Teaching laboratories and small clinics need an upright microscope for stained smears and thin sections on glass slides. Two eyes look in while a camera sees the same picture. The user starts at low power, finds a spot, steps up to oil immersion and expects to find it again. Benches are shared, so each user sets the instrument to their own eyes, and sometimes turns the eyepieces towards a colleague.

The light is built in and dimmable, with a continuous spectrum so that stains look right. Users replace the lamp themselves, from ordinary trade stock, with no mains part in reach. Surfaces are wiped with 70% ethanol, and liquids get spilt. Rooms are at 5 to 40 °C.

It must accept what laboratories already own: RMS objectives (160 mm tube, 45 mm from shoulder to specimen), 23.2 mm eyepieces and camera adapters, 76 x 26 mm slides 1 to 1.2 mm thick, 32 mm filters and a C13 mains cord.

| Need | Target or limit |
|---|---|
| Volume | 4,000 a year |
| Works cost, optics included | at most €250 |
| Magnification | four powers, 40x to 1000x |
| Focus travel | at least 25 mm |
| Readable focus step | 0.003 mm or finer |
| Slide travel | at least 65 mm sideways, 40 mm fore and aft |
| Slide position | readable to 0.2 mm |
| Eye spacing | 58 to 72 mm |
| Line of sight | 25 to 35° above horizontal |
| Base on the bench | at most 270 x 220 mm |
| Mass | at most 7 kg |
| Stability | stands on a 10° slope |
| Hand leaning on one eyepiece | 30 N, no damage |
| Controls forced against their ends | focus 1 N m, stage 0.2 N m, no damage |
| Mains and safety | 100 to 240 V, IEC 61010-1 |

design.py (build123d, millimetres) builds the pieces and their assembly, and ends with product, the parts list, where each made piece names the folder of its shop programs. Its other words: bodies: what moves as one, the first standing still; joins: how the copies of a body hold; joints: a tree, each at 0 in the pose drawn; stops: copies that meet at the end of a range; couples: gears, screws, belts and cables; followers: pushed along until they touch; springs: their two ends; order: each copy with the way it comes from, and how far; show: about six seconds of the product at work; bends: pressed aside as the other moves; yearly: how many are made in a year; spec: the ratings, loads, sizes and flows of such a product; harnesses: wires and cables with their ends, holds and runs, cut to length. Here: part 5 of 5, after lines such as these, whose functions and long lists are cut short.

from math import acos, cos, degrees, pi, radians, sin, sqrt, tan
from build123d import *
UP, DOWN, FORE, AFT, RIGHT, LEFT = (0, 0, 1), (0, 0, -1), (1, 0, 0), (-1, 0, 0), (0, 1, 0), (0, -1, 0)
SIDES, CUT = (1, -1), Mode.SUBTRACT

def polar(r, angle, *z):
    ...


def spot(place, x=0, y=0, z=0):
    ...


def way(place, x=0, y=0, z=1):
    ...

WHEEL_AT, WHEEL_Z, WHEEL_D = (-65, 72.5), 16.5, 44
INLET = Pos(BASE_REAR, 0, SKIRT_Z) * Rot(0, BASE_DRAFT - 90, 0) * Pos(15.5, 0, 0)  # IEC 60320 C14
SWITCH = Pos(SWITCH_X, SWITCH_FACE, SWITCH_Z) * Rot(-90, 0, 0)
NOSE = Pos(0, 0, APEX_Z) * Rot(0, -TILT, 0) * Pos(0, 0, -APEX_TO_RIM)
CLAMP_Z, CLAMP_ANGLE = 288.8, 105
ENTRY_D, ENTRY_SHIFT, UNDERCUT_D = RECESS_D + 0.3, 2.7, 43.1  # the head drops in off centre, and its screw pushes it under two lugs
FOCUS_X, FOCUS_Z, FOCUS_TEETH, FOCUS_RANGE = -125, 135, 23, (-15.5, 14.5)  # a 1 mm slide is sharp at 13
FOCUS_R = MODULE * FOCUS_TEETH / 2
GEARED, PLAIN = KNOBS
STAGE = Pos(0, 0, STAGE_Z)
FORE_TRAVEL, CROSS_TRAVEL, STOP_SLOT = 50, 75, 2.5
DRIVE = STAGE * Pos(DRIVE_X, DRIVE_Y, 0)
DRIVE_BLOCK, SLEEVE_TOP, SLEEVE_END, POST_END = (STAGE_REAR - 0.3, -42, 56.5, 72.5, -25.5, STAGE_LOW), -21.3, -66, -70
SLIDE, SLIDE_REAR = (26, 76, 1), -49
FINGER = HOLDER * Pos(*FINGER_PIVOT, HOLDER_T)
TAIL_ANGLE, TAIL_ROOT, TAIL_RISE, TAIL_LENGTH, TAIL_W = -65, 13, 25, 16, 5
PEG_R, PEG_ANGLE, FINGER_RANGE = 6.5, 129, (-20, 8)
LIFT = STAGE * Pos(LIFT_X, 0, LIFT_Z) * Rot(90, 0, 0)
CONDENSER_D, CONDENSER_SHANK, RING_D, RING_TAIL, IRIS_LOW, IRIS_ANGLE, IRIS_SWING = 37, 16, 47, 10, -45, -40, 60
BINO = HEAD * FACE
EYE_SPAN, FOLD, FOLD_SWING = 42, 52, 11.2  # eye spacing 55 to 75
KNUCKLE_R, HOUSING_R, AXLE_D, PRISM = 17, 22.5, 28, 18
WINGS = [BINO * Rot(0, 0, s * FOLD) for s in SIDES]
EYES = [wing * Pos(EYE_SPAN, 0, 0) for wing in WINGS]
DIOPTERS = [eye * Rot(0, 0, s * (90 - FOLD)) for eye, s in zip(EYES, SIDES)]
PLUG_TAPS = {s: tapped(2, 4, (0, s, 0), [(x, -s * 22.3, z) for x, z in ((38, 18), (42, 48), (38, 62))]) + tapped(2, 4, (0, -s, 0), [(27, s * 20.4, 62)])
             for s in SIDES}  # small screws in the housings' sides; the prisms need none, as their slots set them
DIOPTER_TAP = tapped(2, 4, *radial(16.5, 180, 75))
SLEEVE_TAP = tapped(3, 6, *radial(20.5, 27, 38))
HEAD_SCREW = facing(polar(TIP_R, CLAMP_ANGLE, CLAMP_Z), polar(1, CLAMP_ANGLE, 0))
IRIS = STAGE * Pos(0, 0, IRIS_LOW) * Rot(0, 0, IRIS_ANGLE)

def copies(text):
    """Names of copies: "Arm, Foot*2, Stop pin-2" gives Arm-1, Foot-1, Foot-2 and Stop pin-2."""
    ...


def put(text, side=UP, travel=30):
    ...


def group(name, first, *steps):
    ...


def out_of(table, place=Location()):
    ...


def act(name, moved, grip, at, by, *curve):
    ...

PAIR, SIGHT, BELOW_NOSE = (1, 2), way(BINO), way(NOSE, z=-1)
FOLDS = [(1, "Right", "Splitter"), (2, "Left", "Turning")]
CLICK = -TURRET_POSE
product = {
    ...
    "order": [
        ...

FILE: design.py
        group("axle", "Hinge axle", put("Tube lens-1", way(BINO, z=-1))), group("camera foot", "Camera foot", put("Tube lens-2", DOWN), put("Friction ring")),
        group("floor", "Head dovetail", put("Diverging lens"), put("Head floor"), put("Dovetail screw*2"), put("Prism cheek*2"), put("Cheek screw*4"), put("Head prism")),
        group("head", "Head housing", put("@floor", DOWN, 40), put("Floor screw*4", DOWN), put("@axle", SIGHT), put("Axle screw*3", SIGHT),
              *[step for (k, side, glass), wing in zip(FOLDS, WINGS) for step in (put(f"{side} housing", SIGHT, 70), put(f"Swing screw-{k}", way(wing, -1, 0, 0)),
                                                                                   {"put": [f"{glass} prism-1"], "path": [way(wing, 23.5, 0, 0), way(wing, z=50)]})],
              put("Outer prism*2", SIGHT, 50), put("Path block", SIGHT, 35),
              *[put(f"Prism screw-{4 * k + n + 1}", out_of(PLUG_TAPS[s][n:], WINGS[k]), 5) for k, s in enumerate(SIDES) for n in range(4)],
              *[put(name, SIGHT) for name in ("Housing lid*2", "Hinge washer", "Hinge cap", "Eyetube*2", "Eyetube screw*6", "Diopter ring*2")],
              *[put(f"Diopter screw-{k}", out_of(DIOPTER_TAP, DIOPTERS[k - 1]), 8) for k in PAIR],
              put("@camera foot"), put("Camera sleeve", UP, 45), put("Sleeve screw", out_of(SLEEVE_TAP)), put("Camera neck"), put("Camera collar"), put("Thumb screw-2", FORE)),
        {"put": ["@head"], "path": [polar(ENTRY_SHIFT, CLAMP_ANGLE, 0), (0, 0, 30)]}, put("Head screw", way(HEAD_SCREW)),
        *[step for k in PAIR for step in (group(f"eyepiece {k}", f"Eyepiece barrel-{k}", *[put(f"{name}-{k}", way(BINO, z=-1), 50) for name in ("Eyepiece lens", "Field stop")]), put(f"@eyepiece {k}", SIGHT))],
        put("Dust cap"), put("Cord plug", way(INLET)), put("Specimen slide", UP, 8),
    ],
    "spec": {
        "size": [None, 200, 450], "grams": 5900, "volts": 230, "watts": 25, "range_c": [5, 40], "wetted": ["Specimen slide-1"], "meets": ["water", "ethanol"],
        "mates": [["Turret-1", "RMS nosepiece"], ["Sprung barrel-1", "RMS objective"], ["Specimen slide-1", "slide"]],
        "work": [{"drive": "coarse", "by": "hand", "out": "focus", "travel": FOCUS_RANGE[1] - FOCUS_RANGE[0]}, {"drive": "fore knob", "by": "finger", "out": "fore", "travel": FORE_TRAVEL},
                 {"drive": "cross knob", "by": "finger", "out": "cross", "travel": CROSS_TRAVEL}],
        "acts": [
            act("switch on", "power", "Rocker", spot(SWITCH, -5, 0, 3.9), ["Switch-1"], (0, 0), (8, 3), (12, 0), (20, 1)),
            act("dim the lamp", "dimmer", "Dimmer wheel", spot(Pos(WHEEL_AT), 0, WHEEL_D / 2, WHEEL_Z + 2), ["Potentiometer-1", "grease"], (0, 8), (280, 8)),
            act("open the finger", "finger", "Finger", spot(FINGER, *polar(25, TAIL_ANGLE, 7)), ["Finger spring-1"], (0, 2), (FINGER_RANGE[0], 3.2)),
            act("change the slide", "specimen", "Specimen slide", spot(STAGE, SLIDE_REAR + SLIDE[0] / 2, 25, SLIDE[2]), [copies("Specimen slide, Top plate")], (0, 0.02), (70, 0.02)),
            act("change the objective", "turret", "Turret grip", spot(NOSE, 0, -41.5), ["Detent spring-1", copies("Detent ball, Turret"), "grease"],
                (CLICK, 20), (CLICK + 0.2, 190), (CLICK + 1, 240), (CLICK + 3, 40), (CLICK + 87, 40), (CLICK + 90, 0)),
            act("focus coarsely", "coarse", "Coarse knob", spot(GEARED, 30, 0, 48), ["Tension washer-1", copies("Brake disc, Gear carrier"), "grease"], (0, 440), (130, 440)),
            act("focus finely", "fine", "Fine knob", spot(GEARED, 16, 0, 85), ["Fine washer-1", copies("Fine washer, Coarse tube"), "grease"], (0, 10), (360, 10)),
            act("scan across", "cross knob", "Lower stage knob", spot(DRIVE, 0, 13, POST_END - 8), ["Cross washer-1", copies("Cross washer, Drive post"), "grease"], (0, 20), (400, 20)),
            act("raise the condenser", "condenser knob", "Condenser knob", spot(LIFT, 14, 0, 30), ["Condenser washer-1", copies("Condenser washer, Condenser hub"), "grease"], (-110, 55), (0, 55)),
            act("set the iris", "iris", "Iris lever", spot(IRIS, 37, 0, -4), ["Iris-1", "grease"], (0, 0.4), (IRIS_SWING, 0.4)),
            act("set the eye spacing", "fold 2", "Left housing", spot(EYES[1], HOUSING_R, 0, 50), ["Hinge washer-1", copies("Hinge washer, Left housing"), "grease"], (-FOLD_SWING, 5), (FOLD_SWING, 5)),
            act("set the diopter", "diopter 2", "Diopter ring-2", spot(EYES[1], 17.5, 0, 95), ["grease"], (0, 30), (360, 30)),
        ],
    },
    "show": [
        {"move": {"power": 20, "dimmer": 200, "turret": CLICK}, "seconds": 0.7},
        {"light": True, "seconds": 0.3},
        {"move": {"fore knob": 320, "cross knob": 150}, "seconds": 1.2},
        {"move": {"coarse": 125, "iris": 30, **{f"cage {k}": radians(125) * FOCUS_R / 2 for k in PAIR}}, "seconds": 1.2},
        {"move": {"turret": CLICK + 90, "fold 1": 8, "fold 2": -8}, "seconds": 1},
        {"move": {"fine": 90, "cross knob": -290}, "seconds": 1.4},
    ],
}
